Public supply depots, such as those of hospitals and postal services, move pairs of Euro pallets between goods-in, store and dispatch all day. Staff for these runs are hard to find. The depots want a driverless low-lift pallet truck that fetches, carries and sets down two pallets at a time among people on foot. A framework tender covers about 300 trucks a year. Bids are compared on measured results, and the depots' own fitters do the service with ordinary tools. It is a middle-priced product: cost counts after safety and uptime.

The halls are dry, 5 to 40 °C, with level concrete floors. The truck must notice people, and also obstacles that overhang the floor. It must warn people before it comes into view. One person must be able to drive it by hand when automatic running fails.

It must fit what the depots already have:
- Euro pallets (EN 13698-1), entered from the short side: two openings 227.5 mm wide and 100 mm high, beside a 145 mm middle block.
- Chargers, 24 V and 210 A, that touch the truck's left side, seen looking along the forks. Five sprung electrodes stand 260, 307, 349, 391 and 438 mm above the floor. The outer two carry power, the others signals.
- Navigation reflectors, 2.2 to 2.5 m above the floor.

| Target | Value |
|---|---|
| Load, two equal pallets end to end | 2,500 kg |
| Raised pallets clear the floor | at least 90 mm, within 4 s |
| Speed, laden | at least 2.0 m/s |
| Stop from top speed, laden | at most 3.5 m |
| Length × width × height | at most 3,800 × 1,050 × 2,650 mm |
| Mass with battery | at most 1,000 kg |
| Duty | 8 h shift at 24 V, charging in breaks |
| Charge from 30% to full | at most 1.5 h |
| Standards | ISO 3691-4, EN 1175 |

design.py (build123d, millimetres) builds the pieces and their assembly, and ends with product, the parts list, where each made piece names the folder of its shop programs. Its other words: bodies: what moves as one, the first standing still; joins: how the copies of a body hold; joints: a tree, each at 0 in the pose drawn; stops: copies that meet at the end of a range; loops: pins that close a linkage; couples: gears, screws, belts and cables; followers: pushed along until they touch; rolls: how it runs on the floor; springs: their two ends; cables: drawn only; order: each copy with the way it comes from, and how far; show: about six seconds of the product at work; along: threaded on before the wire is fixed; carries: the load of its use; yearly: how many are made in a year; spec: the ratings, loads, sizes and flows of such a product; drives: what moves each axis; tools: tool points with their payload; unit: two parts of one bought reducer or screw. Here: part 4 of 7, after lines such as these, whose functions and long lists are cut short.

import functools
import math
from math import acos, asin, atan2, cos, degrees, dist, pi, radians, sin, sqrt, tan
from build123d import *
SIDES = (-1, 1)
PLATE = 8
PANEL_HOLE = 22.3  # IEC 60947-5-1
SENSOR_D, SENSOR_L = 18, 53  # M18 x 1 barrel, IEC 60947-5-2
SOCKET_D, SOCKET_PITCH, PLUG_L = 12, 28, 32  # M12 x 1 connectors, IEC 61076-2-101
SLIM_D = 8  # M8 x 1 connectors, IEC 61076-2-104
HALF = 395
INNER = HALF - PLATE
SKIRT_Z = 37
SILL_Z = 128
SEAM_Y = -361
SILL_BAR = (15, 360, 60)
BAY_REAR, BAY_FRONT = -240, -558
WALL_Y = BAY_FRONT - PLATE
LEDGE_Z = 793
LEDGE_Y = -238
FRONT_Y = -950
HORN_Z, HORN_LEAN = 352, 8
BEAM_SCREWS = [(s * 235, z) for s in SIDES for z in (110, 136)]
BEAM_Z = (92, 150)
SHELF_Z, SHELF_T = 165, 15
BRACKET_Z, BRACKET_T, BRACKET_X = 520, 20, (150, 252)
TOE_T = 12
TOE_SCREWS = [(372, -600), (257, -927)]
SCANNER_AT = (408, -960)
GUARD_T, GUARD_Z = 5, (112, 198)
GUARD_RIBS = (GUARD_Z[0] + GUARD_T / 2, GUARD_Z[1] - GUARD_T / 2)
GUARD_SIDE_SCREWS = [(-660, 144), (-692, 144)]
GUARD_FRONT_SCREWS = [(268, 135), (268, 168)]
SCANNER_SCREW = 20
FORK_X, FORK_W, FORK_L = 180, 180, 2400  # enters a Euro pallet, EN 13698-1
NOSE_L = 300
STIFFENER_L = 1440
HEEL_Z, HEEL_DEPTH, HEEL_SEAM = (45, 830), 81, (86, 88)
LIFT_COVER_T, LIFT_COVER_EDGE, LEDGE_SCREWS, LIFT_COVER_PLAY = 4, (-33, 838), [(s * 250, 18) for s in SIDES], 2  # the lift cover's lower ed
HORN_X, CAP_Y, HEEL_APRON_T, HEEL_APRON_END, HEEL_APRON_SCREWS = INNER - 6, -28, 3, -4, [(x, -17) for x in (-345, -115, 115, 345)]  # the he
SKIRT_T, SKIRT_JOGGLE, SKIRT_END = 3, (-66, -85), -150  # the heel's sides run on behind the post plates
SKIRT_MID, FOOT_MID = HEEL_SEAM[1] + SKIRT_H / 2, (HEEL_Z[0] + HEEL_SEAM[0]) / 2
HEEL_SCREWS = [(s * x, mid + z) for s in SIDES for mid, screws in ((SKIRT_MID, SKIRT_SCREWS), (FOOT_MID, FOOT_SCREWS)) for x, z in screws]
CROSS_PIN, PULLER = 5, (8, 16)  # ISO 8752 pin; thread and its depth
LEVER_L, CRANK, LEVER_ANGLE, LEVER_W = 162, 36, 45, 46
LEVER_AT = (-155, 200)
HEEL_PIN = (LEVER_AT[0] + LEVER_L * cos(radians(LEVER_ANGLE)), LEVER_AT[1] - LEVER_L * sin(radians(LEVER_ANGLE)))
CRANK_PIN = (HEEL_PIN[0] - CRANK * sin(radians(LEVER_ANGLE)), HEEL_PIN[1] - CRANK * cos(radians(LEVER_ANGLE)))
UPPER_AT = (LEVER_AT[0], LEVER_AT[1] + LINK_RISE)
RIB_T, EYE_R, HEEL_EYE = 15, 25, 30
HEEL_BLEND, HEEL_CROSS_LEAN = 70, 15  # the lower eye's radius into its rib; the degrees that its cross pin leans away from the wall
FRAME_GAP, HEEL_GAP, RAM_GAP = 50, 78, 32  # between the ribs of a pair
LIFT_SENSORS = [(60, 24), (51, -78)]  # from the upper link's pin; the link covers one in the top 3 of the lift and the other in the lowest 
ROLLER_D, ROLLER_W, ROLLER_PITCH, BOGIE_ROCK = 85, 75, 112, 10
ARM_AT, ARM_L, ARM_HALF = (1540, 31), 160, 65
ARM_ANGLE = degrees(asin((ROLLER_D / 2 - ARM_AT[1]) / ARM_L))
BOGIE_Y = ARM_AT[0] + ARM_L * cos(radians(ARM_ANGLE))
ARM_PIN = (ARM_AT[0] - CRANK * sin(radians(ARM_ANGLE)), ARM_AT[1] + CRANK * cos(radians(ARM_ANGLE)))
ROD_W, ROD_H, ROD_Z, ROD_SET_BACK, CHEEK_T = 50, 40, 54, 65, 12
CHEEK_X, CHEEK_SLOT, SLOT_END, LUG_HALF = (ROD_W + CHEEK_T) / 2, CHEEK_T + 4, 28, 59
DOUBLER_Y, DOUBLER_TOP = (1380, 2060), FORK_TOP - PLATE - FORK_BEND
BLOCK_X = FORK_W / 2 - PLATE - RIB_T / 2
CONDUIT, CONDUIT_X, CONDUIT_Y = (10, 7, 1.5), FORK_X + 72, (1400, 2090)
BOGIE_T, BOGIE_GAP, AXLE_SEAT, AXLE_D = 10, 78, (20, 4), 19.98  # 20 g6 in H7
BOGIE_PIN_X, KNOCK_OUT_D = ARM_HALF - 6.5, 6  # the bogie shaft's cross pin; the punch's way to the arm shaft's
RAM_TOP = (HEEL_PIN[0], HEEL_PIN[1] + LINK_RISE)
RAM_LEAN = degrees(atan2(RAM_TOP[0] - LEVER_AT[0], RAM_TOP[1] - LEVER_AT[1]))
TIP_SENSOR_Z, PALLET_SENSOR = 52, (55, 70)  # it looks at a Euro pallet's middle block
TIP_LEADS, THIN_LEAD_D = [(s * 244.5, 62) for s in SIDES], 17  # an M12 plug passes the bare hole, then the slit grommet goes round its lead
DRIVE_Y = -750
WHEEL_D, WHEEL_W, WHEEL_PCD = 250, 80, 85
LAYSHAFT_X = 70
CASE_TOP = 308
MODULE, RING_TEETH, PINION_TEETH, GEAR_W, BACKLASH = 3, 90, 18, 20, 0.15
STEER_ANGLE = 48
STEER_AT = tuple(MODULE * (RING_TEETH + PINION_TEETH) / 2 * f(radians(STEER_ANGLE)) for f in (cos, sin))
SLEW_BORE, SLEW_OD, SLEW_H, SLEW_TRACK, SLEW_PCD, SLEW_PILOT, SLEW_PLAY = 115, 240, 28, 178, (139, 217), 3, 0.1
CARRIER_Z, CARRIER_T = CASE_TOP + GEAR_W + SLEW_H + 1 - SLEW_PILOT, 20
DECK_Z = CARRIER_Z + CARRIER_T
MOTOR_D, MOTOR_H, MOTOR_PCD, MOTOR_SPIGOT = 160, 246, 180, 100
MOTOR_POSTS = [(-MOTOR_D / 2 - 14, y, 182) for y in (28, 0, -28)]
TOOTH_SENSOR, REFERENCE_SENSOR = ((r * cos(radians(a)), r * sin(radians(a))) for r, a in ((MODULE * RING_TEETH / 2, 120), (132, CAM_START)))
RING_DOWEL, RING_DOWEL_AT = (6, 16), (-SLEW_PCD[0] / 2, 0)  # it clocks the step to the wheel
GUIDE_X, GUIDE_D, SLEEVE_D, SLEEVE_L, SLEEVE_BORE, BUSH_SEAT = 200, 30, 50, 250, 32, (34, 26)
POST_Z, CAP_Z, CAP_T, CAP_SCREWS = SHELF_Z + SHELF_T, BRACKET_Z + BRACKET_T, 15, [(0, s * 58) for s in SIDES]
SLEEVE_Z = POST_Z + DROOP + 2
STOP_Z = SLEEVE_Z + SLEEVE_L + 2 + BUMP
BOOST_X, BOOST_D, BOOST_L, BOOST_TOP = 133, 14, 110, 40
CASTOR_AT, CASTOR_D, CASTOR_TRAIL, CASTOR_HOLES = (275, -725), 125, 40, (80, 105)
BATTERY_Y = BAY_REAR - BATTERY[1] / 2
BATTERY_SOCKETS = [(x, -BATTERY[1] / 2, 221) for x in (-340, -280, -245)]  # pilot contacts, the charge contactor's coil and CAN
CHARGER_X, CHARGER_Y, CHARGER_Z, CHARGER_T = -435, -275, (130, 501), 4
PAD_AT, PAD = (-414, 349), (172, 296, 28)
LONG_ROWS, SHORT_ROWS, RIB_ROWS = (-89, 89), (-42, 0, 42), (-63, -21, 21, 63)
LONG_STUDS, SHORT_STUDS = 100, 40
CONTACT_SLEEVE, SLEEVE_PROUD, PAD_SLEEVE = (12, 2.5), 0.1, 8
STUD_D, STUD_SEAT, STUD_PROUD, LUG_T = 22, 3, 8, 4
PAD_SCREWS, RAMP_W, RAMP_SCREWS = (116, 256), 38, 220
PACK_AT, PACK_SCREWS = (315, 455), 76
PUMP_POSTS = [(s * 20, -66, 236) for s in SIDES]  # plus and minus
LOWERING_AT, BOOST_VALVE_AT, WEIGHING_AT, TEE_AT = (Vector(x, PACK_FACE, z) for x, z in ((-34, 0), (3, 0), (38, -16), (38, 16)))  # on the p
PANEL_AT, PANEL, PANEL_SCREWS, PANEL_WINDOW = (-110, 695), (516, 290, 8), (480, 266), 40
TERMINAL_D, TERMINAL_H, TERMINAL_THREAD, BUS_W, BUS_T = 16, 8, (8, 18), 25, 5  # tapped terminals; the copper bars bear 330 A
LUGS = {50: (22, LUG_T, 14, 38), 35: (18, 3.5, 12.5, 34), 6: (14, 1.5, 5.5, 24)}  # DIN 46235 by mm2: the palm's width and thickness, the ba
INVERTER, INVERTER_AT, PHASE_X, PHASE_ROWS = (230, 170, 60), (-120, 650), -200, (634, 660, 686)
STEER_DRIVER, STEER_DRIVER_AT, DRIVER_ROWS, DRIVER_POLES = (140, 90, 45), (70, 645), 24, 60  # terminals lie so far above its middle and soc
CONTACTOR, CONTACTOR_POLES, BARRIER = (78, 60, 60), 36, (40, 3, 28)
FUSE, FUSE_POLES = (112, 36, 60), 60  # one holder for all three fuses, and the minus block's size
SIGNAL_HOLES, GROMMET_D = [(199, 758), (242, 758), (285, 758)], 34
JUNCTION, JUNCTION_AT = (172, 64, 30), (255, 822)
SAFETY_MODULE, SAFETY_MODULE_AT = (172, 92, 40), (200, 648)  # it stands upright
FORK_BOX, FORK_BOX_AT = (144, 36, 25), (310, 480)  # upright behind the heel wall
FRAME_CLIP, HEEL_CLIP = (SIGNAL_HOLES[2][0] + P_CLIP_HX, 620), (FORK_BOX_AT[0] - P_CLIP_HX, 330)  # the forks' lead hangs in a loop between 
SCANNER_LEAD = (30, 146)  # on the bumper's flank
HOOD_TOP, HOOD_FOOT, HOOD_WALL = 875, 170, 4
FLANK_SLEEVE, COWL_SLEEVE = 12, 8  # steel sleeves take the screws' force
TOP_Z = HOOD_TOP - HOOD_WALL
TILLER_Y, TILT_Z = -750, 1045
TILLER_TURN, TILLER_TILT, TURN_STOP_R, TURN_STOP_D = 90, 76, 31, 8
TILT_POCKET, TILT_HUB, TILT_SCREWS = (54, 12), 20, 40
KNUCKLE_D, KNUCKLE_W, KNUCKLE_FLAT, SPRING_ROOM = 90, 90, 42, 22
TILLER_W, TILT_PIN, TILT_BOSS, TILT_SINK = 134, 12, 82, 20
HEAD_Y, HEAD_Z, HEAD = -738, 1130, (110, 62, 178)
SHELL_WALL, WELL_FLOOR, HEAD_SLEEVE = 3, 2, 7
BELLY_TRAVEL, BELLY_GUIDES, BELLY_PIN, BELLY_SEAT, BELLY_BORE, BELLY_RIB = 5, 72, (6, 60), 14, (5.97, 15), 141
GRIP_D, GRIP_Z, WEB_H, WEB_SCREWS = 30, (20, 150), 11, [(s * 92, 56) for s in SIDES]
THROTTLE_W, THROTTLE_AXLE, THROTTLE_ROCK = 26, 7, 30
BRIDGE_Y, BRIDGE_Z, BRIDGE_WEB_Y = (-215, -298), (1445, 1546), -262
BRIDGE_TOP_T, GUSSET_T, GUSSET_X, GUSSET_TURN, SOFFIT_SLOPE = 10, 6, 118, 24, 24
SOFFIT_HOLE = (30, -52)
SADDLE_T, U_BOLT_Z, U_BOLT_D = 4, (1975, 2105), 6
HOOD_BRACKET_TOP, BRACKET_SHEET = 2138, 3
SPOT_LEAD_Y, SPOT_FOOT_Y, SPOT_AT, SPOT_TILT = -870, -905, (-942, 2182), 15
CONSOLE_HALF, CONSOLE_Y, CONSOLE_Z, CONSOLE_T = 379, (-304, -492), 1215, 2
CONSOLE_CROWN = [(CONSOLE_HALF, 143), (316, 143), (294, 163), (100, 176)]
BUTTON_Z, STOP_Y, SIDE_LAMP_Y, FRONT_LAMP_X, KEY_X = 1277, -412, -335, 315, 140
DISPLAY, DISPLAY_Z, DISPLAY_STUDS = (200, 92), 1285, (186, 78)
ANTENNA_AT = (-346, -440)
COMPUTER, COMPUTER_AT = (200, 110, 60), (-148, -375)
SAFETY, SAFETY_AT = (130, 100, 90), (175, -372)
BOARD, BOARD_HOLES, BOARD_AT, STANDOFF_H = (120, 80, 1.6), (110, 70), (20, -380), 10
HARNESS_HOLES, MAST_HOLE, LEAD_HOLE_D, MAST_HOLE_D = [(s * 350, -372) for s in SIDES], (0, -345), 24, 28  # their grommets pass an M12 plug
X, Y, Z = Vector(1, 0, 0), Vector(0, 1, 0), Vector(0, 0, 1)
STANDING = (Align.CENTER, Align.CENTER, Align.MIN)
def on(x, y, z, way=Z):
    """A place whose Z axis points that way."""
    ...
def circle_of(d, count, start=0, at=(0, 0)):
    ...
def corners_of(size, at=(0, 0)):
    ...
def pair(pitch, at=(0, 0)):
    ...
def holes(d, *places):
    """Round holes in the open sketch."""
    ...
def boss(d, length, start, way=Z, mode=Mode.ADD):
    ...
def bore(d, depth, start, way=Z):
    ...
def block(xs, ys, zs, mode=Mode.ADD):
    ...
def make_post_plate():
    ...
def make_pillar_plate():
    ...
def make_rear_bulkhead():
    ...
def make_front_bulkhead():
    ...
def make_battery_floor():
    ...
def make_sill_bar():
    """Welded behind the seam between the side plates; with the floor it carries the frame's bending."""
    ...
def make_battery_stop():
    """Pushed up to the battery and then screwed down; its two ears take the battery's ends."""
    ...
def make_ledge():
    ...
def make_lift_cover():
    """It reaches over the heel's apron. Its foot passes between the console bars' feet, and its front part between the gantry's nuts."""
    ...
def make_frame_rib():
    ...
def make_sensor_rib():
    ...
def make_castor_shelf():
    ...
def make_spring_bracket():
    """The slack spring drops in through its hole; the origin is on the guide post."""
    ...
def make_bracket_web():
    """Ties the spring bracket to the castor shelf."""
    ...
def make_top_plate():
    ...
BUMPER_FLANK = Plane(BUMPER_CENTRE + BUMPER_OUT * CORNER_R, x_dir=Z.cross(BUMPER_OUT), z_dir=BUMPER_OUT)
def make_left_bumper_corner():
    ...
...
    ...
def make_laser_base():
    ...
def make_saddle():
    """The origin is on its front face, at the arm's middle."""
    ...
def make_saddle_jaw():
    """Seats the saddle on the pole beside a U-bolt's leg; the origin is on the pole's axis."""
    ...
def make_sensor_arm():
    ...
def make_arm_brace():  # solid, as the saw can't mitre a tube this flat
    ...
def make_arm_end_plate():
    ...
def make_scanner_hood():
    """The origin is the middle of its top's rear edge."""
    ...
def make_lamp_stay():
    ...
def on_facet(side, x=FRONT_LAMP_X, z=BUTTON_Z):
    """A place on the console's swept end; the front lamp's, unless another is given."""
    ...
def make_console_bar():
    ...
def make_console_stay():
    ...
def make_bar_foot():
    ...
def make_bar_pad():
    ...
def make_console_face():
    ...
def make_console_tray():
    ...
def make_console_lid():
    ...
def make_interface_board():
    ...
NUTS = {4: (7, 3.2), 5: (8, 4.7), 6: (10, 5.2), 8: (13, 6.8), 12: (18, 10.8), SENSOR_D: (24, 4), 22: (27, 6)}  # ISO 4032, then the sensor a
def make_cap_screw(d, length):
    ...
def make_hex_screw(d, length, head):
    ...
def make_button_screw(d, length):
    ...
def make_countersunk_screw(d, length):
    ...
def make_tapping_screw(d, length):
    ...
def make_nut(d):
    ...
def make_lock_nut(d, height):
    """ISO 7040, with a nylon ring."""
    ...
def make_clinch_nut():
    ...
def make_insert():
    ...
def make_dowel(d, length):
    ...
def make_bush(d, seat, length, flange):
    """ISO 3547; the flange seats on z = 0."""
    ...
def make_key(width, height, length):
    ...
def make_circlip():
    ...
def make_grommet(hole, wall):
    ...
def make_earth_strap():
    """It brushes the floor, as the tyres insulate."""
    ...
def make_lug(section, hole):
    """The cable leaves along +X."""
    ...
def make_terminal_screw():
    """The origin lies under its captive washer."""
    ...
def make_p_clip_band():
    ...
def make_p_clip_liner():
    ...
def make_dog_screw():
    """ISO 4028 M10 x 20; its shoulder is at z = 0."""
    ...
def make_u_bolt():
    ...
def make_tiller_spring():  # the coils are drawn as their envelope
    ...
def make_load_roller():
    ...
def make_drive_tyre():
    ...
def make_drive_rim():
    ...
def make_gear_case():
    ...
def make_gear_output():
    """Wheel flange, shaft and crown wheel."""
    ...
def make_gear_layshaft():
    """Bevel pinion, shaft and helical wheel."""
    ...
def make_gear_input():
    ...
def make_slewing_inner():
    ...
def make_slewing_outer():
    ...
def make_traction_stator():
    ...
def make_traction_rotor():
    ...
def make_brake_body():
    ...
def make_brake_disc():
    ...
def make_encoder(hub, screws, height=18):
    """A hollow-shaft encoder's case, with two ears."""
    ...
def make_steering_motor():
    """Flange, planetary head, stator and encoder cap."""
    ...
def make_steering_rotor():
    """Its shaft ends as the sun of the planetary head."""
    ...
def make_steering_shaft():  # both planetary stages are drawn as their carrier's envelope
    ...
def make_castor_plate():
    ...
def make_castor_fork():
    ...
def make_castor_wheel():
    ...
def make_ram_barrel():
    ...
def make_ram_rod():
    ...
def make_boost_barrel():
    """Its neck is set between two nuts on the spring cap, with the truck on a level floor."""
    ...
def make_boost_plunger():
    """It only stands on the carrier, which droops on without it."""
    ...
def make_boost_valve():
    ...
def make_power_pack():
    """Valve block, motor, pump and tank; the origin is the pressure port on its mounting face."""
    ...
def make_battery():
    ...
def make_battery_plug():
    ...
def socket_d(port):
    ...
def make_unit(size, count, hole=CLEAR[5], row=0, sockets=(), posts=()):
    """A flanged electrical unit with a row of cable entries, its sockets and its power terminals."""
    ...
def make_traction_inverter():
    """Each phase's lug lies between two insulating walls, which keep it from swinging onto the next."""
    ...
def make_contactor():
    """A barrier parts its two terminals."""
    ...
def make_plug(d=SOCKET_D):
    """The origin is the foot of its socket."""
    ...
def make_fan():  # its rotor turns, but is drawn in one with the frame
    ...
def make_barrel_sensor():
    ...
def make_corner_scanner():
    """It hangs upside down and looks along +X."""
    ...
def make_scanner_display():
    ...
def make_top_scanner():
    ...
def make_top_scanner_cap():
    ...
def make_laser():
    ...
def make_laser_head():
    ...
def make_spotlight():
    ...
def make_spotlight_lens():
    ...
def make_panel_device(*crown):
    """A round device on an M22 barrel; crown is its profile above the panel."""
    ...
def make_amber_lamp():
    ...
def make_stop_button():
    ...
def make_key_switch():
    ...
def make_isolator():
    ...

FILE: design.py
def make_radio_puck():
    return make_panel_device((17, 0), (17, 3), (34, 4), (31, 22, 9), (0, 22))


def make_box_device(size):
    with BuildPart() as part:
        Box(*size, align=STANDING)
        fillet(edges().filter_by(lambda e: e.center().Z > 1), 6)
        boss(22, 22, (0, 0, 0), -Z)
    return part.part


def make_contact_block():
    with BuildPart() as part:
        block((-15, 15), (-20, 20), (-48, -17))
        bore(22, 5, (0, 0, -22))
    return part.part


def make_display():
    with BuildPart() as part:
        with BuildSketch():
            RectangleRounded(*DISPLAY, 8)
        extrude(amount=5)
        block((-DISPLAY[0] / 2 + 16, DISPLAY[0] / 2 - 16), (-DISPLAY[1] / 2 + 11, DISPLAY[1] / 2 - 11), (-32, 0))
        block((-68, 56), (-20, 26), (4, 5), Mode.SUBTRACT)
        with Locations(*((x, y, 5) for x in (-85, 68, 86) for y in (-14, 3, 20)), *((20 * k - 80, -33, 5) for k in range(9))):
            Box(13, 11, 2)
        for x, y in corners_of(DISPLAY_STUDS):
            boss(4, 10, (x, y, 0), -Z)
    return part.part


def make_display_glass():
    with BuildPart() as part:
        block((-68, 56), (-20, 26), (4, 5))
    return part.part


def make_keypad():
    with BuildPart() as part:
        with BuildSketch():
            RectangleRounded(44, 72, 5)
        extrude(amount=2)
        with Locations((0, -6, 2)), GridLocations(13, 11, 3, 5):
            Box(10, 9, 3)
        block((-17, 17), (23, 33), (1.2, 2), Mode.SUBTRACT)  # its display
    return part.part


def make_throttle():
    with BuildPart() as part:
        with BuildSketch():
            Circle(23)
            SlotOverall(76, 14, rotation=20)
            holes(2 * THROTTLE_AXLE + 0.3, (0, 0))
        extrude(amount=THROTTLE_W / 2 - 0.3, both=True)
    return part.part


def make_throttle_axle():
    """It holds the throttle's Hall sensor, centring spring and stops."""
    with BuildPart() as part:
        Cylinder(THROTTLE_AXLE + 0.1, THROTTLE_W - 0.2)
        with BuildSketch():
            RegularPolygon(THROTTLE_AXLE, 4)
        extrude(amount=THROTTLE_W / 2 + 6, both=True)
    return part.part


# ---------------------------------------------------------------- places
def across(x, y, z, turn=0):
    """A place whose Z axis points across the truck, along +X."""
    return Plane((x, y, z), x_dir=Y, z_dir=X).location * Rot(0, 0, turn)


def inward(side, y, z):
    """The place of a pin in that side's linkage; its cross hole lies toward the truck's middle."""
    return Plane((side * FORK_X, y, z), x_dir=Y, z_dir=-side * X).location


def facing_front(x, y, z):
    return Plane((x, y, z), x_dir=X, z_dir=-Y).location


def on_panel(at, height=0):
    return facing_front(at[0], WALL_Y - PANEL[2] - height, at[1])


def on_terminal(at, turn=0, bars=0):
    """The face of a terminal on the panel, or of the busbar on it; X is turned the way its cable leaves."""
    return on_panel(at, CONTACTOR[2] + TERMINAL_H + bars * BUS_T) * Rot(0, 0, turn)


def flipped(side, z):
    """A flat plate drawn for the right side is turned over for the left."""
    return Location((0, 0, z), (0, 180 * (side < 0), 0))


FORKS = [s * FORK_X for s in SIDES]
ROLLERS = [(x, BOGIE_Y + s * ROLLER_PITCH / 2, ROLLER_D / 2) for x in FORKS for s in SIDES]
HEEL_PIVOTS = [Pos(0, *HEEL_PIN) * Rot(HEEL_CROSS_LEAN, 0, 0), Pos(0, *RAM_TOP)]
ARMS = [Location((x, *ARM_AT), (ARM_ANGLE, 0, 0)) for x in FORKS]
FRAME_RIB_X, HEEL_RIB_X, RAM_RIB_X = ((gap + RIB_T) / 2 for gap in (FRAME_GAP, HEEL_GAP, RAM_GAP))
RAM = Location((0, *LEVER_AT), (-RAM_LEAN, 0, 0))
DRIVE = Pos(0, DRIVE_Y, 0)
GUIDES = [Pos(s * GUIDE_X, DRIVE_Y, 0) for s in SIDES]
WHEEL = across(0, DRIVE_Y, WHEEL_D / 2)
MOTOR = Location((0, DRIVE_Y, DECK_Z), (0, 0, -45))
BRAKE = MOTOR * Pos(0, 0, MOTOR_H)
STEER = DRIVE * Pos(*STEER_AT, 0)
PINION = STEER * Rot(0, 0, STEER_ANGLE + 180 - 180 / PINION_TEETH)
CASTORS = [Pos(s * CASTOR_AT[0], CASTOR_AT[1], 0) for s in SIDES]
PANEL_PLACE = facing_front(0, WALL_Y, 0)
UPRIGHT = Rot(0, 0, 90)

INVERTER_PLACE, DRIVER_PLACE = on_panel(INVERTER_AT), on_panel(STEER_DRIVER_AT)
JUNCTION_PLACE = facing_front(JUNCTION_AT[0], WALL_Y, JUNCTION_AT[1])
SAFETY_PLACE = facing_front(SAFETY_MODULE_AT[0], WALL_Y, SAFETY_MODULE_AT[1]) * UPRIGHT
FORK_BOX_PLACE = facing_front(FORK_BOX_AT[0], -PLATE, FORK_BOX_AT[1]) * UPRIGHT
PLUGGED = [(INVERTER_PLACE, INVERTER_PORTS), (DRIVER_PLACE, DRIVER_PORTS), (JUNCTION_PLACE, JUNCTION_PORTS), (SAFETY_PLACE, SAFETY_PORTS)]
SIGNAL_PLUGS, SLIM_PLUGS = ([at * Pos(*port) for at, sockets in PLUGGED for port in sockets if socket_d(port) == d] for d in (SOCKET_D, SLIM_D))
BATTERY_DATA = [Pos(0, BATTERY_Y, SILL_Z) * facing_front(*at) for at in BATTERY_SOCKETS]
CLIPS = [Plane((FRAME_CLIP[0], BAY_REAR + PLATE, FRAME_CLIP[1]), x_dir=-X, z_dir=Y).location, facing_front(HEEL_CLIP[0], -PLATE, HEEL_CLIP[1])]
PACK = Pos(PACK_AT[0], WALL_Y, PACK_AT[1])
MAIN_LUGS = {"battery +": on_terminal(FUSE_PINS[0], -90), "battery -": on_terminal(BATTERY_RETURN, -90, 1), "charger +": on_terminal(CHARGE[0], -90), "charger -": on_terminal(CHARGER_RETURN, -90, 1)}
MOTOR_LUGS = {
    **{f"inverter {phase}": on_terminal(at) for phase, at in zip("UVW", PHASES)}, "pump feed": on_terminal(PUMP[1]), "pump return": on_terminal(PUMP_RETURN, -90, 1),
    **{f"pump {pole}": PACK * Location(Vector(at) + Z * TERMINAL_H, (0, 0, turn)) for pole, at, turn in zip("+-", PUMP_POSTS, (-90, 142))},
    **{f"motor {phase}": MOTOR * Plane(Vector(at) - X * TERMINAL_H, x_dir=Z, z_dir=-X).location for phase, at in zip("UVW", MOTOR_POSTS)},
}
SMALL_LUGS = {
    "steering feed": on_terminal(STEER_FUSE_PINS[1]), "steering return": on_terminal(B_MINUS, 0, 1),
    **{f"driver {pole}": DRIVER_PLACE * Location((*at, STEER_DRIVER[2] + TERMINAL_H), (0, 0, turn)) for pole, at, turn in zip("-+", DRIVER_POSTS, (180, 0))},
}
LUG_PLACES = {name: (at, LUGS[section]) for section, lugs in ((50, MAIN_LUGS), (6, SMALL_LUGS), (35, MOTOR_LUGS)) for name, at in lugs.items()}
TERMINAL_SCREWS = [*(on_terminal(at, 0, 1) for bus in (SUPPLY_BUS, FEED_BUS, *BUS_LINKS) for at in bus), *(at * Pos(0, 0, lug[1]) for at, lug in LUG_PLACES.values())]
PAD_PLACE = Plane((CHARGER_X, *PAD_AT), x_dir=-Y, z_dir=-X).location
CONTACT_STUDS = [*(p for v in LONG_ROWS for p in pair(LONG_STUDS, (0, v))), *(p for v in SHORT_ROWS for p in pair(SHORT_STUDS, (0, v)))]
POWER_STUDS, PILOT_STUDS = [(0, v) for v in LONG_ROWS], CONTACT_STUDS[5::2]
PAD_HOLES = [(PAD_SLEEVE + 0.2, corners_of(PAD_SCREWS)), (CONTACT_SLEEVE[0] + 0.2, CONTACT_STUDS), (STUD_D + 1, POWER_STUDS)]
SCANNERS = [Location((s * SCANNER_AT[0], SCANNER_AT[1], GUARD_Z[1] - GUARD_T), (0, 0, s * 45 - 90)) for s in SIDES]
SCANNER_LEADS = [on(s * p.X, p.Y, p.Z, (-s * out.X, -out.Y, 0)) for p, out in [(BUMPER_FLANK.from_local_coords(SCANNER_LEAD), BUMPER_FLANK.z_dir)] for s in SIDES]
SOFFIT = Location((0, BRIDGE_Y[1], BRIDGE_Z[0]), (-SOFFIT_SLOPE, 0, 0))
SPOT = Location((0, *SPOT_AT), (SPOT_TILT, 0, 0))
TILT = Pos(0, TILLER_Y, TILT_Z)
TILT_SENSOR = TILT * Plane((TILT_POCKET[1] - KNUCKLE_W / 2, 0, 0), x_dir=Y, z_dir=-X).location
TILLER_HEAD = Pos(0, HEAD_Y, HEAD_Z)
BELLY = TILLER_HEAD * Pos(0, 0, HEAD[2])
THROTTLES = [TILLER_HEAD * across(s * (HEAD[0] + THROTTLE_W) / 2, 0, GRIP_Z[1]) for s in SIDES]
HEAD_FRONT = facing_front(0, HEAD_Y, HEAD_Z)
HEAD_REAR = HEAD_FRONT * Rot(0, 180, 0)
DISPLAY_PLACE = facing_front(0, CONSOLE_Y[1], DISPLAY_Z)
LAMPS = [*(on(s * CONSOLE_HALF, SIDE_LAMP_Y, BUTTON_Z, s * X) for s in SIDES), *(on_facet(s) for s in SIDES)]
STOPS = [on(s * CONSOLE_HALF, STOP_Y, BUTTON_Z, s * X) for s in SIDES]
KEY_PLACE = facing_front(KEY_X, CONSOLE_Y[1], BUTTON_Z)
ANTENNA = Pos(*ANTENNA_AT, CONSOLE_Z + CONSOLE_CROWN[0][1] - 2)
TRAY_Z = CONSOLE_Z + CONSOLE_T
DOWN = Rot(180, 0, 0)
TIP_EYES = [on(x, FORK_L - 2, TIP_SENSOR_Z, Y) for x in FORKS]
PALLET_EYE = on(PALLET_SENSOR[0], -1, PALLET_SENSOR[1], Y)
LIFT_EYES = [on(FORK_X + FRAME_GAP / 2 + 1, UPPER_AT[0] + y, UPPER_AT[1] + z, -X) for y, z in LIFT_SENSORS]
TOOTH_EYE, REFERENCE_EYE = (DRIVE * Pos(*at, CASE_TOP + GEAR_W + 1.5) * DOWN for at in (TOOTH_SENSOR, REFERENCE_SENSOR))
SENSOR_SEATS = [*((at, 7.2) for at in TIP_EYES), (PALLET_EYE, PLATE - 1), *((at, RIB_T - 1) for at in LIFT_EYES), *((at, DECK_Z - at.position.Z) for at in (TOOTH_EYE, REFERENCE_EYE))]  # how far behind its face each lock nut bears

if __name__ == "__main__":
    post_plate = make_post_plate()
    pillar_plate = make_pillar_plate()
    rear_bulkhead = make_rear_bulkhead()
    front_bulkhead = make_front_bulkhead()
    battery_floor = make_battery_floor()
    sill_bar = make_sill_bar()
    battery_stop = make_battery_stop()
    ledge = make_ledge()
    frame_rib = make_frame_rib()
    sensor_rib = make_sensor_rib()
    castor_shelf = make_castor_shelf()
    spring_bracket = make_spring_bracket()
    bracket_web = make_bracket_web()
    top_plate = make_top_plate()
    left_bumper_corner = make_left_bumper_corner()
    right_bumper_corner = make_right_bumper_corner()
    horn_cheek = make_horn_cheek()
    nut_block = make_nut_block()
    left_toe_plate = make_left_toe_plate()
    right_toe_plate = make_right_toe_plate()
    toe_screw = make_countersunk_screw(10, 30)
    bumper_beam = make_bumper_beam()
    front_skirt = make_front_skirt()
    step = make_step()
    apron = make_apron()
    beam_screw = make_button_screw(8, 16)
    left_scanner_guard = make_left_scanner_guard()
    right_scanner_guard = make_right_scanner_guard()
    guard_roof = make_guard_roof()
    guard_side_rib = make_guard_side_rib()
    guard_front_rib = make_guard_front_rib()
    guard_side_screw = make_button_screw(8, 16)
    guard_front_screw = make_button_screw(8, 16)
    corner_scanner = make_corner_scanner()
    scanner_display = make_scanner_display()
    scanner_screw = make_button_screw(5, 12)
    lift_cover = make_lift_cover()
    lift_cover_washer = make_ring(6.4, 12, 1.6)
    lift_cover_screw = make_button_screw(6, 16)
    heel_wall = make_heel_wall()
    heel_cap = make_heel_cap()
    apron_cheek = make_apron_cheek()
    heel_apron = make_heel_apron()
    apron_screw = make_button_screw(5, 10)
    heel_skirt = make_heel_skirt()
    heel_foot = make_heel_foot()
    skirt_nut = make_clinch_nut()
    skirt_screw = make_countersunk_screw(5, 16)
    heel_rib = make_heel_rib()
    heel_post = make_heel_post()
    fork = make_fork()
    fork_stiffener = make_fork_stiffener()
    fork_nose = make_fork_nose()
    pivot_block = make_pivot_block()
    lead_conduit = make_lead_conduit()
    tip_sensor = make_barrel_sensor()
    pallet_sensor = make_barrel_sensor()
    lift_lever = make_lift_lever()
    upper_link = make_upper_link()
    lever_bush = make_bush(25, 28, 21.5, 35)
    link_bush = make_bush(25, 28, 21.5, 35)
    crank_bush = make_bush(25, 28, 21.5, 35)
    frame_pin = make_frame_pin()
    frame_cross_pin = make_ring(3, CROSS_PIN, 50)
    heel_pin = make_heel_pin()
    heel_spacer = make_heel_spacer()
    heel_cross_pin = make_ring(3, CROSS_PIN, 50)
    push_rod = make_push_rod()
    heel_cheek = make_heel_cheek()
    tip_cheek = make_tip_cheek()
    crank_pin = make_crank_pin()
    arm_pin = make_arm_pin()
    rod_cross_pin = make_ring(3, CROSS_PIN, 32)
    wheel_arm = make_wheel_arm()
    arm_bush = make_bush(25, 28, 21.5, 35)
    lug_bush = make_ring(20.08, 23, 15)
    hub_bush = make_ring(20.08, 23, 40)
    arm_shaft = make_arm_shaft()
    shaft_cross_pin = make_ring(3, CROSS_PIN, 50)
    bogie_shaft = make_bogie_shaft()
    bogie_cross_pin = make_ring(3, CROSS_PIN, 40)
    bogie_plate = make_bogie_plate()
    bogie_bush = make_bush(20, 23, 11.5, 30)
    bogie_shim = make_ring(20.1, 28, 1)  # picked to suit the cast arm, for 0.5 of end play a side
    roller_axle = make_roller_axle()
    axle_screw = make_countersunk_screw(8, 25)
    axle_shim = make_ring(20.1, 28, 1.2)
    load_roller = make_load_roller()
    roller_bearing_inner = make_ring(20, 28.6, 14)
    roller_bearing_outer = make_ring(29, 47, 14)
    ram_barrel = make_ram_barrel()
    ram_rod = make_ram_rod()
    power_pack = make_power_pack()
    boost_valve = make_boost_valve()
    pack_screw = make_cap_screw(10, 25)
    lift_sensor = make_barrel_sensor()
    drive_carrier = make_drive_carrier()
    guide_sleeve = make_guide_sleeve()
    guide_bush = make_bush(30, 34, 26, 42)
    guide_post = make_guide_post()
    post_washer = make_ring(13, 30, 6)
    post_screw = make_cap_screw(12, 30)
    spring_cap = make_spring_cap()
    spring_cap_screw = make_hex_screw(12, 80, 7.5)
    boost_barrel = make_boost_barrel()
    boost_plunger = make_boost_plunger()
    boost_nut = make_nut(22)
    stop_tube = make_stop_tube()
    drive_spring = make_drive_spring()
    slewing_inner = make_slewing_inner()
    slewing_outer = make_slewing_outer()
    inner_ring_screw = make_cap_screw(8, 50)
    outer_ring_screw = make_cap_screw(8, 40)
    ring_gear = make_ring_gear()
    ring_dowel = make_dowel(*RING_DOWEL)
    gear_case = make_gear_case()
    gear_output = make_gear_output()
    gear_layshaft = make_gear_layshaft()
    gear_input = make_gear_input()
    drive_rim = make_drive_rim()
    drive_tyre = make_drive_tyre()
    wheel_bolt = make_cap_screw(12, 30)
    traction_stator = make_traction_stator()
    traction_rotor = make_traction_rotor()
    motor_screw = make_cap_screw(8, 25)
    motor_key = make_key(6, 6, 25)
    brake_key = make_key(8, 7, 20)
    brake_body = make_brake_body()
    brake_disc = make_brake_disc()
    brake_screw = make_cap_screw(6, 65)
    travel_encoder = make_encoder(24, 70)
    travel_encoder_hub = make_ring(12, 24, 17)
    encoder_screw = make_cap_screw(4, 12)
    steering_motor = make_steering_motor()
    steering_rotor = make_steering_rotor()
    steering_shaft = make_steering_shaft()
    steering_screw = make_cap_screw(6, 20)
    steering_pinion = make_steering_pinion()
    pinion_key = make_key(5.97, 6, 18)
    pinion_washer = make_ring(6.4, 28, 2)
    pinion_screw = make_cap_screw(6, 16)
    tooth_sensor = make_barrel_sensor()
    reference_sensor = make_barrel_sensor()
    sensor_nut = make_nut(SENSOR_D)
    castor_plate = make_castor_plate()
    castor_fork = make_castor_fork()
    castor_wheel = make_castor_wheel()
    castor_screw = make_cap_screw(10, 20)
    battery = make_battery()
    battery_clamp = make_battery_clamp()
    clamp_screw = make_cap_screw(8, 16)
    clamp_washer = make_ring(8.4, 16, 1.6)
    battery_stop_washer = make_ring(10.5, 20, 2)
    battery_stop_screw = make_cap_screw(10, 25)
    earth_strap = make_earth_strap()
    strap_washer = make_ring(6.4, 18, 1.6)
    strap_screw = make_cap_screw(6, 12)
    battery_plug = make_battery_plug()
    plug_screw = make_cap_screw(6, 10)
    battery_lid = make_battery_lid()
    battery_lid_screw = make_button_screw(6, 8)
    charger_carrier = make_charger_carrier()
    charger_cap = make_charger_cap()
    charger_screw = make_cap_screw(8, 12)
    contact_pad = make_contact_pad()
    pad_sleeve = make_ring(6.2, PAD_SLEEVE, PAD[2])
    pad_washer = make_ring(6.4, 12, 1.6)
    pad_screw = make_button_screw(6, 40)
    pad_nut = make_nut(6)
    contact_sleeve = make_contact_sleeve()
    power_contact = make_power_contact()
    pilot_contact = make_pilot_contact()
    contact_lug = make_ring(6.4, 15, 1.6)
    contact_washer = make_ring(6.4, 18, 1.6)
    power_stud = make_power_stud()
    power_lug = make_lug(50, 10.5)
    lug_washer = make_ring(10.5, 23, 2.5)
    lug_screw = make_cap_screw(10, 25)
    contact_screw = make_cap_screw(6, 30)
    contact_ramp = make_contact_ramp()
    ramp_screw = make_cap_screw(5, 16)
    electrical_panel = make_electrical_panel()
    panel_screw = make_cap_screw(8, 16)
    traction_inverter = make_traction_inverter()
    steering_driver = make_unit(STEER_DRIVER, 1, row=DRIVER_ROWS, sockets=DRIVER_PORTS, posts=DRIVER_POSTS)
    contactor = make_contactor()
    main_fuse = make_unit(FUSE, 0, posts=pair(FUSE_POLES))
    pump_fuse = make_unit(FUSE, 0, posts=pair(FUSE_POLES))
    steering_fuse = make_unit(FUSE, 0, posts=pair(FUSE_POLES))
    minus_block = make_unit(FUSE, 0, posts=MINUS_POSTS)
    unit_screw = make_cap_screw(5, 10)
    supply_busbar = make_supply_busbar()
    link_busbar = make_link_busbar()
    feed_busbar = make_feed_busbar()
    minus_busbar = make_minus_busbar()
    main_lug = make_lug(50, 8.4)
    motor_lug = make_lug(35, 8.4)
    small_lug = make_lug(6, 8.4)
    terminal_screw = make_terminal_screw()
    junction_box = make_unit(JUNCTION, 0, sockets=JUNCTION_PORTS)
    safety_module = make_unit(SAFETY_MODULE, 0, sockets=SAFETY_PORTS)
    signal_plug = make_plug()
    tiller_plug = make_plug(SLIM_D)
    battery_data_plug = make_plug()
    fork_box = make_unit(FORK_BOX, 0, sockets=FORK_PORTS)
    fork_box_screw = make_cap_screw(5, 12)
    fork_plug = make_plug()
    p_clip_band = make_p_clip_band()
    p_clip_liner = make_p_clip_liner()
    clip_washer = make_ring(5.3, 10, 1)
    clip_screw = make_cap_screw(5, 8)
    junction_screw = make_cap_screw(5, 10)
    grommet = make_grommet(GROMMET_D, PLATE)
    fan = make_fan()
    fan_bracket = make_fan_bracket()
    fan_screw = make_cap_screw(4, 30)
    fan_bracket_screw = make_cap_screw(6, 10)
    left_flank = make_left_flank()
    right_flank = make_right_flank()
    flank_screw = make_button_screw(8, 30)
    pillar_washer = make_ring(8.4, 24, 2)
    flank_washer = make_ring(8.4, 16, 1.6)
    flank_sleeve = make_ring(8.2, FLANK_SLEEVE, HOOD_WALL)
    flank_nut = make_lock_nut(8, 9.2)
    front_cover = make_front_cover()
    cover_tab = make_cover_tab()
    left_cover_hook = make_left_cover_hook()
    right_cover_hook = make_right_cover_hook()
    cowl = make_cowl()
    cowl_bridge = make_cowl_bridge()
    cowl_insert = make_insert()
    cowl_front_screw = make_button_screw(5, 12)
    pod_screw = make_button_screw(5, 12)
    pod_nut = make_lock_nut(5, 6.2)
    cowl_sleeve = make_ring(6.2, COWL_SLEEVE, HOOD_WALL)
    cowl_washer = make_ring(6.4, 18, 1.6)
    cowl_top_screw = make_button_screw(6, 12)
    isolator = make_isolator()
    isolator_contacts = make_contact_block()
    buzzer = make_box_device((46, 36, 22))
    radio_puck = make_radio_puck()
    hood_nut = make_nut(22)
    pedestal = make_pedestal()
    pedestal_screw = make_cap_screw(8, 25)
    column_bearing_inner = make_ring(25, 32, 12)
    column_bearing_outer = make_ring(32.4, 47, 12)
    column_spacer = make_column_spacer()
    drag_spring = make_drag_spring()
    drag_pad = make_drag_pad()
    tiller_column = make_tiller_column()
    column_circlip = make_circlip()
    turn_stop = make_dowel(TURN_STOP_D, 16)
    tiller_encoder = make_encoder(34, 58)
    tiller_encoder_hub = make_ring(25, 34, 17)
    tiller_encoder_screw = make_cap_screw(4, 10)
    knuckle = make_knuckle()
    knuckle_screw = make_dog_screw()
    tilt_bush = make_bush(12, 14, 12, 20)
    tilt_stop = make_dowel(8, 24)
    tiller_spring = make_tiller_spring()
    tiller_arm = make_tiller_arm()
    tilt_pin = make_tilt_pin()
    tilt_spacer = make_ring(12.2, 16, 22)
    front_head_shell = make_front_head_shell()
    rear_head_shell = make_rear_head_shell()
    head_screw = make_cap_screw(5, 40)
    head_sleeve = make_ring(5.2, HEAD_SLEEVE, HEAD[1] / 2 + WELL_FLOOR)
    head_washer = make_ring(5.3, 10, 1)
    web_screw = make_tapping_screw(3.5, 9.5)
    grip_screw = make_tapping_screw(3.5, 13)
    tilt_sensor = make_encoder(TILT_HUB, TILT_SCREWS, 11)
    tilt_sensor_hub = make_ring(TILT_PIN, TILT_HUB, 10)
    tilt_sensor_screw = make_cap_screw(4, 12)
    throttle = make_throttle()
    throttle_axle = make_throttle_axle()
    keypad = make_keypad()
    belly_switch = make_panel_device((14, 0), (14, 2), (6.05, 2), (6.05, -12), (0, -12))
    belly_plunger = make_dowel(12, 32.5)
    belly_pin = make_dowel(*BELLY_PIN)
    belly_nut = make_nut(22)
    belly_button = make_belly_button()
    gantry_leg = make_gantry_leg()
    leg_bolt = make_cap_screw(12, 35)
    leg_nut = make_nut(12)
    cross_rail = make_cross_rail()
    bridge_top = make_bridge_top()
    bridge_web = make_bridge_web()
    bridge_bottom = make_bridge_bottom()
    bridge_flange = make_bridge_flange()
    bridge_gusset = make_bridge_gusset()
    bridge_soffit = make_bridge_soffit()
    pole_flange = make_pole_flange()
    pole_screw = make_cap_screw(10, 25)
    pole = make_pole()
    pole_cap = make_pole_cap()
    levelling_nut = make_nut(6)
    laser_base = make_laser_base()
    levelling_screw = make_button_screw(6, 30)
    laser = make_laser()
    laser_head = make_laser_head()
    laser_screw = make_cap_screw(5, 12)
    saddle = make_saddle()
    saddle_jaw = make_saddle_jaw()
    pole_grommet = make_grommet(LEAD_HOLE_D, PLATE + CONSOLE_T)
    soffit_grommet = make_grommet(SOFFIT_HOLE[0], GUSSET_T)
    lead_grommet = make_grommet(THIN_LEAD_D, PLATE)
    scanner_grommet = make_grommet(LEAD_HOLE_D, PLATE)
    sensor_arm = make_sensor_arm()
    arm_brace = make_arm_brace()
    arm_end_plate = make_arm_end_plate()
    arm_grommet = make_grommet(MAST_HOLE_D, SADDLE_T)
    scanner_hood = make_scanner_hood()
    hood_grommet = make_grommet(LEAD_HOLE_D, BRACKET_SHEET)
    u_bolt = make_u_bolt()
    u_bolt_nut = make_nut(6)
    top_scanner = make_top_scanner()
    top_scanner_cap = make_top_scanner_cap()
    top_scanner_screw = make_button_screw(5, 10)
    lamp_stay = make_lamp_stay()
    lamp_stay_screw = make_button_screw(8, 16)
    spotlight = make_spotlight()
    spotlight_lens = make_spotlight_lens()
    spotlight_bolt = make_cap_screw(8, 60)
    spotlight_nut = make_nut(8)
    console_bar = make_console_bar()
    bar_foot = make_bar_foot()
    bar_pad = make_bar_pad()
    bar_foot_screw = make_cap_screw(8, 16)
    console_stay = make_console_stay()
    stay_bolt = make_button_screw(10, 20)
    stay_screw = make_button_screw(8, 16)
    console_face = make_console_face()
    face_screw = make_button_screw(5, 10)
    face_nut = make_nut(5)
    console_tray = make_console_tray()
    harness_grommet = make_grommet(MAST_HOLE_D, PLATE + CONSOLE_T)
    mast_grommet = make_grommet(MAST_HOLE_D, CONSOLE_T)
    console_lid = make_console_lid()
    console_screw = make_cap_screw(8, 25)
    bar_pad_nut = make_nut(8)
    console_lid_nut = make_clinch_nut()
    console_lid_screw = make_button_screw(5, 10)
    amber_lamp = make_amber_lamp()
    stop_button = make_stop_button()
    stop_contacts = make_contact_block()
    stop_disc = make_ring(PANEL_HOLE, 62, 1)
    key_switch = make_key_switch()
    key_disc = make_ring(PANEL_HOLE, 56, 1)
    antenna = make_box_device((52, 72, 44))
    console_nut = make_nut(22)
    display = make_display()
    display_glass = make_display_glass()
    display_nut = make_nut(4)
    vehicle_computer = make_unit(COMPUTER, 6, 5)
    safety_controller = make_unit(SAFETY, 4, 5)
    tray_screw = make_button_screw(5, 8)
    interface_board = make_interface_board()
    board_standoff = make_ring(3, 4.2, STANDOFF_H)
    board_screw = make_cap_screw(3, 8)
    assembly = Compound(children=[
        *[Pos(s * (HALF - PLATE / 2), 0, 0) * post_plate for s in SIDES],  # Post plate
        *[Pos(s * (HALF - PLATE / 2), 0, 0) * pillar_plate for s in SIDES],  # Pillar plate
        Pos(0, BAY_REAR, 0) * rear_bulkhead,  # Rear bulkhead-1
        Pos(0, BAY_FRONT, 0) * front_bulkhead,  # Front bulkhead-1
        Pos(0, 0, SILL_Z) * battery_floor,  # Battery floor-1

        *[Pos(s * (INNER - SILL_BAR[0] / 2), SEAM_Y, SKIRT_Z + 2) * sill_bar for s in SIDES],  # Sill bar
        Pos(0, 0, SILL_Z) * battery_stop,  # Battery stop-1
        Pos(0, LEDGE_Y, LEDGE_Z) * ledge,  # Ledge-1
        *[Pos(x, *LEVER_AT) * frame_rib for x in (-FORK_X - FRAME_RIB_X, FRAME_RIB_X - FORK_X, FORK_X - FRAME_RIB_X, -RAM_RIB_X, RAM_RIB_X)],  # Frame rib
        Pos(FORK_X + FRAME_RIB_X, *LEVER_AT) * sensor_rib,  # Sensor rib-1
        *[flipped(s, SHELF_Z + SHELF_T / 2) * castor_shelf for s in SIDES],  # Castor shelf
        *[at * flipped(s, BRACKET_Z + BRACKET_T / 2) * spring_bracket for s, at in zip(SIDES, GUIDES)],  # Spring bracket
        *[Pos(s * (BRACKET_X[1] - PLATE / 2), WALL_Y, POST_Z) * bracket_web for s in SIDES],  # Bracket web
        Pos(0, 0, TOP_Z) * top_plate,  # Top plate-1
        Pos(0, 0, 0) * left_bumper_corner,  # Left bumper corner-1
        Pos(0, 0, 0) * right_bumper_corner,  # Right bumper corner-1
        *[Location((s * 246, FRONT_Y + PLATE, BEAM_Z[1] + 1), (0, s * HORN_LEAN, 0)) * horn_cheek for s in SIDES],  # Horn cheek
        *[Pos(s * x, y, SKIRT_Z) * nut_block for s in SIDES for x, y in TOE_SCREWS],  # Nut block
        Pos(0, 0, SKIRT_Z) * left_toe_plate,  # Left toe plate-1
        Pos(0, 0, SKIRT_Z) * right_toe_plate,  # Right toe plate-1
        *[on(s * x, y, SKIRT_Z - TOE_T, -Z) * toe_screw for s in SIDES for x, y in TOE_SCREWS],  # Toe screw
        Pos(0, FRONT_Y, 0) * bumper_beam,  # Bumper beam-1
        Pos(0, FRONT_Y, 0) * front_skirt,  # Front skirt-1
        Pos(0, FRONT_Y, 0) * step,  # Step-1
        Pos(0, FRONT_Y, 0) * apron,  # Apron-1
        *[facing_front(x, FRONT_Y - PLATE, z) * beam_screw for x, z in BEAM_SCREWS],  # Beam screw
        Pos(0, 0, 0) * left_scanner_guard,  # Left scanner guard-1
        Pos(0, 0, 0) * right_scanner_guard,  # Right scanner guard-1
        *[flipped(s, GUARD_Z[1] - GUARD_T / 2) * guard_roof for s in SIDES],  # Guard roof
        *[flipped(s, z) * guard_side_rib for s in SIDES for z in GUARD_RIBS],  # Guard side rib
        *[flipped(s, z) * guard_front_rib for s in SIDES for z in GUARD_RIBS],  # Guard front rib
        *[on(s * (HALF + GUARD_T), y, z, s * X) * guard_side_screw for s in SIDES for y, z in GUARD_SIDE_SCREWS],  # Guard side screw
        *[facing_front(s * x, FRONT_Y - GUARD_T, z) * guard_front_screw for s in SIDES for x, z in GUARD_FRONT_SCREWS],  # Guard front screw
        *[at * corner_scanner for at in SCANNERS],  # Corner scanner
        *[at * scanner_display for at in SCANNERS],  # Scanner display
        *[at * Pos(0, s * SCANNER_SCREW, GUARD_T) * scanner_screw for at in SCANNERS for s in SIDES],  # Scanner screw
        Pos(0, LEDGE_Y, LEDGE_Z) * lift_cover,  # Lift cover-1
        *[Pos(x, LEDGE_Y + y, LEDGE_Z + LIFT_COVER_T) * lift_cover_washer for x, y in LEDGE_SCREWS],  # Lift cover washer
        *[Pos(x, LEDGE_Y + y, LEDGE_Z + LIFT_COVER_T + 1.6) * lift_cover_screw for x, y in LEDGE_SCREWS],  # Lift cover screw
        Pos(0, 0, 0) * heel_wall,  # Heel wall-1
        Pos(0, 0, HEEL_Z[1]) * heel_cap,  # Heel cap-1
        *[Pos(s * (HORN_X + HEEL_APRON_T / 2), 0, HEEL_Z[1] - PLATE) * apron_cheek for s in SIDES],  # Apron cheek
        Pos(0, 0, 0) * heel_apron,  # Heel apron-1
        *[Pos(x, y, HEEL_Z[1] + HEEL_APRON_T) * apron_screw for x, y in HEEL_APRON_SCREWS],  # Apron screw
        *[flipped(s, SKIRT_MID) * heel_skirt for s in SIDES],  # Heel skirt
        *[flipped(s, FOOT_MID) * heel_foot for s in SIDES],  # Heel foot
        *[on(x, -PLATE - SKIRT_T, z, -Y) * skirt_nut for x, z in HEEL_SCREWS],  # Skirt nut
        *[on(x, 0, z, Y) * skirt_screw for x, z in HEEL_SCREWS],  # Skirt screw
        *[Pos(x + s * half, *HEEL_PIN) * heel_rib for x, half in ((-FORK_X, HEEL_RIB_X), (FORK_X, HEEL_RIB_X), (0, RAM_RIB_X)) for s in SIDES],  # Heel rib
        *[Pos(x + s * (FORK_W - RIB_T) / 2, 0, 0) * heel_post for x in FORKS for s in SIDES],  # Heel post
        *[Pos(x, 0, 0) * fork for x in FORKS],  # Fork
        *[Location((x, STIFFENER_L / 2, 0), (0, 0, turn)) * fork_stiffener for x in FORKS for turn in (0, 180)],  # Fork stiffener
        *[Pos(x, FORK_L - NOSE_L, 0) * fork_nose for x in FORKS],  # Fork nose
        *[Pos(x + s * BLOCK_X, 0, 0) * pivot_block for x in FORKS for s in SIDES],  # Pivot block
        *[facing_front(s * CONDUIT_X, CONDUIT_Y[1], DOUBLER_TOP) * lead_conduit for s in SIDES],  # Lead conduit
        *[at * tip_sensor for at in TIP_EYES],  # Tip sensor
        PALLET_EYE * pallet_sensor,  # Pallet sensor-1
        *[across(x, *LEVER_AT, -LEVER_ANGLE) * lift_lever for x in FORKS],  # Lift lever
        *[across(x, *UPPER_AT, -LEVER_ANGLE) * upper_link for x in FORKS],  # Upper link
        *[on(x + s * LEVER_W / 2, *at, s * X) * lever_bush for x in FORKS for at in (LEVER_AT, HEEL_PIN) for s in SIDES],  # Lever bush
        *[on(x + s * LEVER_W / 2, *at, s * X) * link_bush for x in FORKS for at in (UPPER_AT, RAM_TOP) for s in SIDES],  # Link bush
        *[on(x + s * LEVER_W / 2, *CRANK_PIN, s * X) * crank_bush for x in FORKS for s in SIDES],  # Crank bush
        *[at * frame_pin for at in (*(inward(s, *at) for at in (LEVER_AT, UPPER_AT) for s in SIDES), *(across(RAM_RIB_X - FRAME_RIB_X, *at) for at in (LEVER_AT, RAM_TOP)))],  # Frame pin
        *[Pos(x, y, z - EYE_R) * frame_cross_pin for x, (y, z) in (*((s * (FORK_X - FRAME_RIB_X), at) for at in (LEVER_AT, UPPER_AT) for s in SIDES), *((RAM_RIB_X, at) for at in (LEVER_AT, RAM_TOP)))],  # Frame cross pin
        *[at * inward(s, 0, 0) * heel_pin for at in HEEL_PIVOTS for s in SIDES],  # Heel pin
        *[on(x + s * HEEL_GAP / 2, *at, -s * X) * heel_spacer for at in (HEEL_PIN, RAM_TOP) for x in FORKS for s in SIDES],  # Heel spacer
        *[at * Pos(s * (FORK_X - HEEL_RIB_X), 0, -EYE_R) * heel_cross_pin for at in HEEL_PIVOTS for s in SIDES],  # Heel cross pin
        *[Pos(x, (ARM_PIN[0] + CRANK_PIN[0]) / 2, ROD_Z) * push_rod for x in FORKS],  # Push rod
        *[Pos(x + s * CHEEK_X, *CRANK_PIN) * heel_cheek for x in FORKS for s in SIDES],  # Heel cheek
        *[Pos(x + s * CHEEK_X, *ARM_PIN) * tip_cheek for x in FORKS for s in SIDES],  # Tip cheek
        *[across(x, *CRANK_PIN) * crank_pin for x in FORKS],  # Crank pin
        *[across(x, *ARM_PIN) * arm_pin for x in FORKS],  # Arm pin
        *[Pos(x + CHEEK_X, y, z - 16) * rod_cross_pin for x in FORKS for y, z in (CRANK_PIN, ARM_PIN)],  # Rod cross pin
        *[arm * wheel_arm for arm in ARMS],  # Wheel arm
        *[on(x + s * ARM_HALF, *ARM_AT, s * X) * arm_bush for x in FORKS for s in SIDES],  # Arm bush
        *[on(x + s * (CHEEK_X + CHEEK_SLOT / 2 + 1), *ARM_PIN, s * X) * lug_bush for x in FORKS for s in SIDES],  # Lug bush
        *[across(x - 20, *ARM_PIN) * hub_bush for x in FORKS],  # Hub bush
        *[inward(s, *ARM_AT) * arm_shaft for s in SIDES],  # Arm shaft
        *[Pos(s * (FORK_X - BLOCK_X), ARM_AT[0], ARM_AT[1] - 20) * shaft_cross_pin for s in SIDES],  # Shaft cross pin
        *[arm * across(0, ARM_L, 0) * bogie_shaft for arm in ARMS],  # Bogie shaft
        *[arm * Pos(BOGIE_PIN_X, ARM_L, -21) * bogie_cross_pin for arm in ARMS],  # Bogie cross pin
        *[Plane((x + s * (BOGIE_GAP / 2 + BOGIE_T), BOGIE_Y, ROLLER_D / 2), x_dir=Y, z_dir=s * X).location * bogie_plate for x in FORKS for s in SIDES],  # Bogie plate
        *[on(x + s * (BOGIE_GAP / 2 + BOGIE_T), BOGIE_Y, ROLLER_D / 2, s * X) * bogie_bush for x in FORKS for s in SIDES],  # Bogie bush
        *[on(x + s * (BOGIE_GAP / 2 + BOGIE_T + 1.5), BOGIE_Y, ROLLER_D / 2, s * X) * bogie_shim for x in FORKS for s in SIDES],  # Bogie shim
        *[across(*at) * roller_axle for at in ROLLERS],  # Roller axle
        *[on(*at, s * X) * Pos(0, 0, BOGIE_GAP / 2 + BOGIE_T) * axle_screw for at in ROLLERS for s in SIDES],  # Axle screw
        *[on(*at, s * X) * Pos(0, 0, ROLLER_W / 2) * axle_shim for at in ROLLERS for s in SIDES],  # Axle shim
        *[across(*at) * load_roller for at in ROLLERS],  # Load roller
        *[on(*at, s * X) * Pos(0, 0, ROLLER_W / 2 - 14) * roller_bearing_inner for at in ROLLERS for s in SIDES],  # Roller bearing inner
        *[on(*at, s * X) * Pos(0, 0, ROLLER_W / 2 - 14) * roller_bearing_outer for at in ROLLERS for s in SIDES],  # Roller bearing outer
        RAM * ram_barrel,  # Ram barrel-1
        RAM * ram_rod,  # Ram rod-1
        PACK * power_pack,  # Power pack-1
        PACK * facing_front(*BOOST_VALVE_AT) * boost_valve,  # Boost valve-1
        *[on(x, BAY_FRONT, z, Y) * pack_screw for x, z in pair(PACK_SCREWS, PACK_AT)],  # Pack screw
        *[at * lift_sensor for at in LIFT_EYES],  # Lift sensor
        DRIVE * Pos(0, 0, CARRIER_Z) * drive_carrier,  # Drive carrier-1
        *[Pos(s * GUIDE_X, DRIVE_Y, SLEEVE_Z) * guide_sleeve for s in SIDES],  # Guide sleeve
        *[on(s * GUIDE_X, DRIVE_Y, SLEEVE_Z + SLEEVE_L * (up > 0), up * Z) * guide_bush for s in SIDES for up in SIDES],  # Guide bush
        *[at * Pos(0, 0, POST_Z) * guide_post for at in GUIDES],  # Guide post
        *[at * Pos(0, 0, SHELF_Z) * DOWN * post_washer for at in GUIDES],  # Post washer
        *[at * Pos(0, 0, SHELF_Z - 6) * DOWN * post_screw for at in GUIDES],  # Post screw
        *[at * flipped(s, CAP_Z + CAP_T / 2) * spring_cap for s, at in zip(SIDES, GUIDES)],  # Spring cap
        *[at * Pos(x, y, CAP_Z + CAP_T) * spring_cap_screw for at in GUIDES for x, y in CAP_SCREWS],  # Spring cap screw
        *[Pos(s * BOOST_X, DRIVE_Y, CAP_Z) * boost_barrel for s in SIDES],  # Boost barrel
        *[Pos(s * BOOST_X, DRIVE_Y, DECK_Z) * boost_plunger for s in SIDES],  # Boost plunger
        *[Pos(s * BOOST_X, DRIVE_Y, CAP_Z + z) * boost_nut for z in (CAP_T, -NUTS[22][1]) for s in SIDES],  # Boost nut
        *[at * Pos(0, 0, STOP_Z) * stop_tube for at in GUIDES],  # Stop tube
        *[at * Pos(0, 0, DECK_Z) * drive_spring for at in GUIDES],  # Drive spring
        DRIVE * Pos(0, 0, CASE_TOP + GEAR_W) * slewing_inner,  # Slewing inner-1
        DRIVE * Pos(0, 0, CASE_TOP + GEAR_W) * slewing_outer,  # Slewing outer-1
        *[DRIVE * Pos(x, y, CASE_TOP + GEAR_W + SLEW_H - 9) * inner_ring_screw for x, y in circle_of(SLEW_PCD[0], 6, 30)],  # Inner ring screw
        *[DRIVE * Pos(x, y, DECK_Z) * outer_ring_screw for x, y in circle_of(SLEW_PCD[1], 6, STEER_ANGLE - 30)],  # Outer ring screw
        DRIVE * Pos(0, 0, CASE_TOP) * ring_gear,  # Ring gear-1
        DRIVE * Pos(*RING_DOWEL_AT, CASE_TOP - RING_DOWEL[1] / 2) * ring_dowel,  # Ring dowel-1
        DRIVE * gear_case,  # Gear case-1
        WHEEL * gear_output,  # Gear output-1
        DRIVE * Pos(LAYSHAFT_X, 0, 0) * gear_layshaft,  # Gear layshaft-1
        DRIVE * gear_input,  # Gear input-1
        WHEEL * drive_rim,  # Drive rim-1
        WHEEL * drive_tyre,  # Drive tyre-1
        *[WHEEL * Pos(x, y, -2) * DOWN * wheel_bolt for x, y in circle_of(WHEEL_PCD, 5)],  # Wheel bolt
        MOTOR * traction_stator,  # Traction stator-1
        DRIVE * Pos(0, 0, DECK_Z) * traction_rotor,  # Traction rotor-1
        *[MOTOR * Pos(x, y, 12) * motor_screw for x, y in circle_of(MOTOR_PCD, 4, 45)],  # Motor screw
        DRIVE * Pos(6.5, 0, DECK_Z - 58) * motor_key,  # Motor key-1
        DRIVE * Pos(8.5, 0, DECK_Z + MOTOR_H + 3) * brake_key,  # Brake key-1
        BRAKE * brake_body,  # Brake body-1
        DRIVE * Pos(0, 0, DECK_Z + MOTOR_H) * brake_disc,  # Brake disc-1
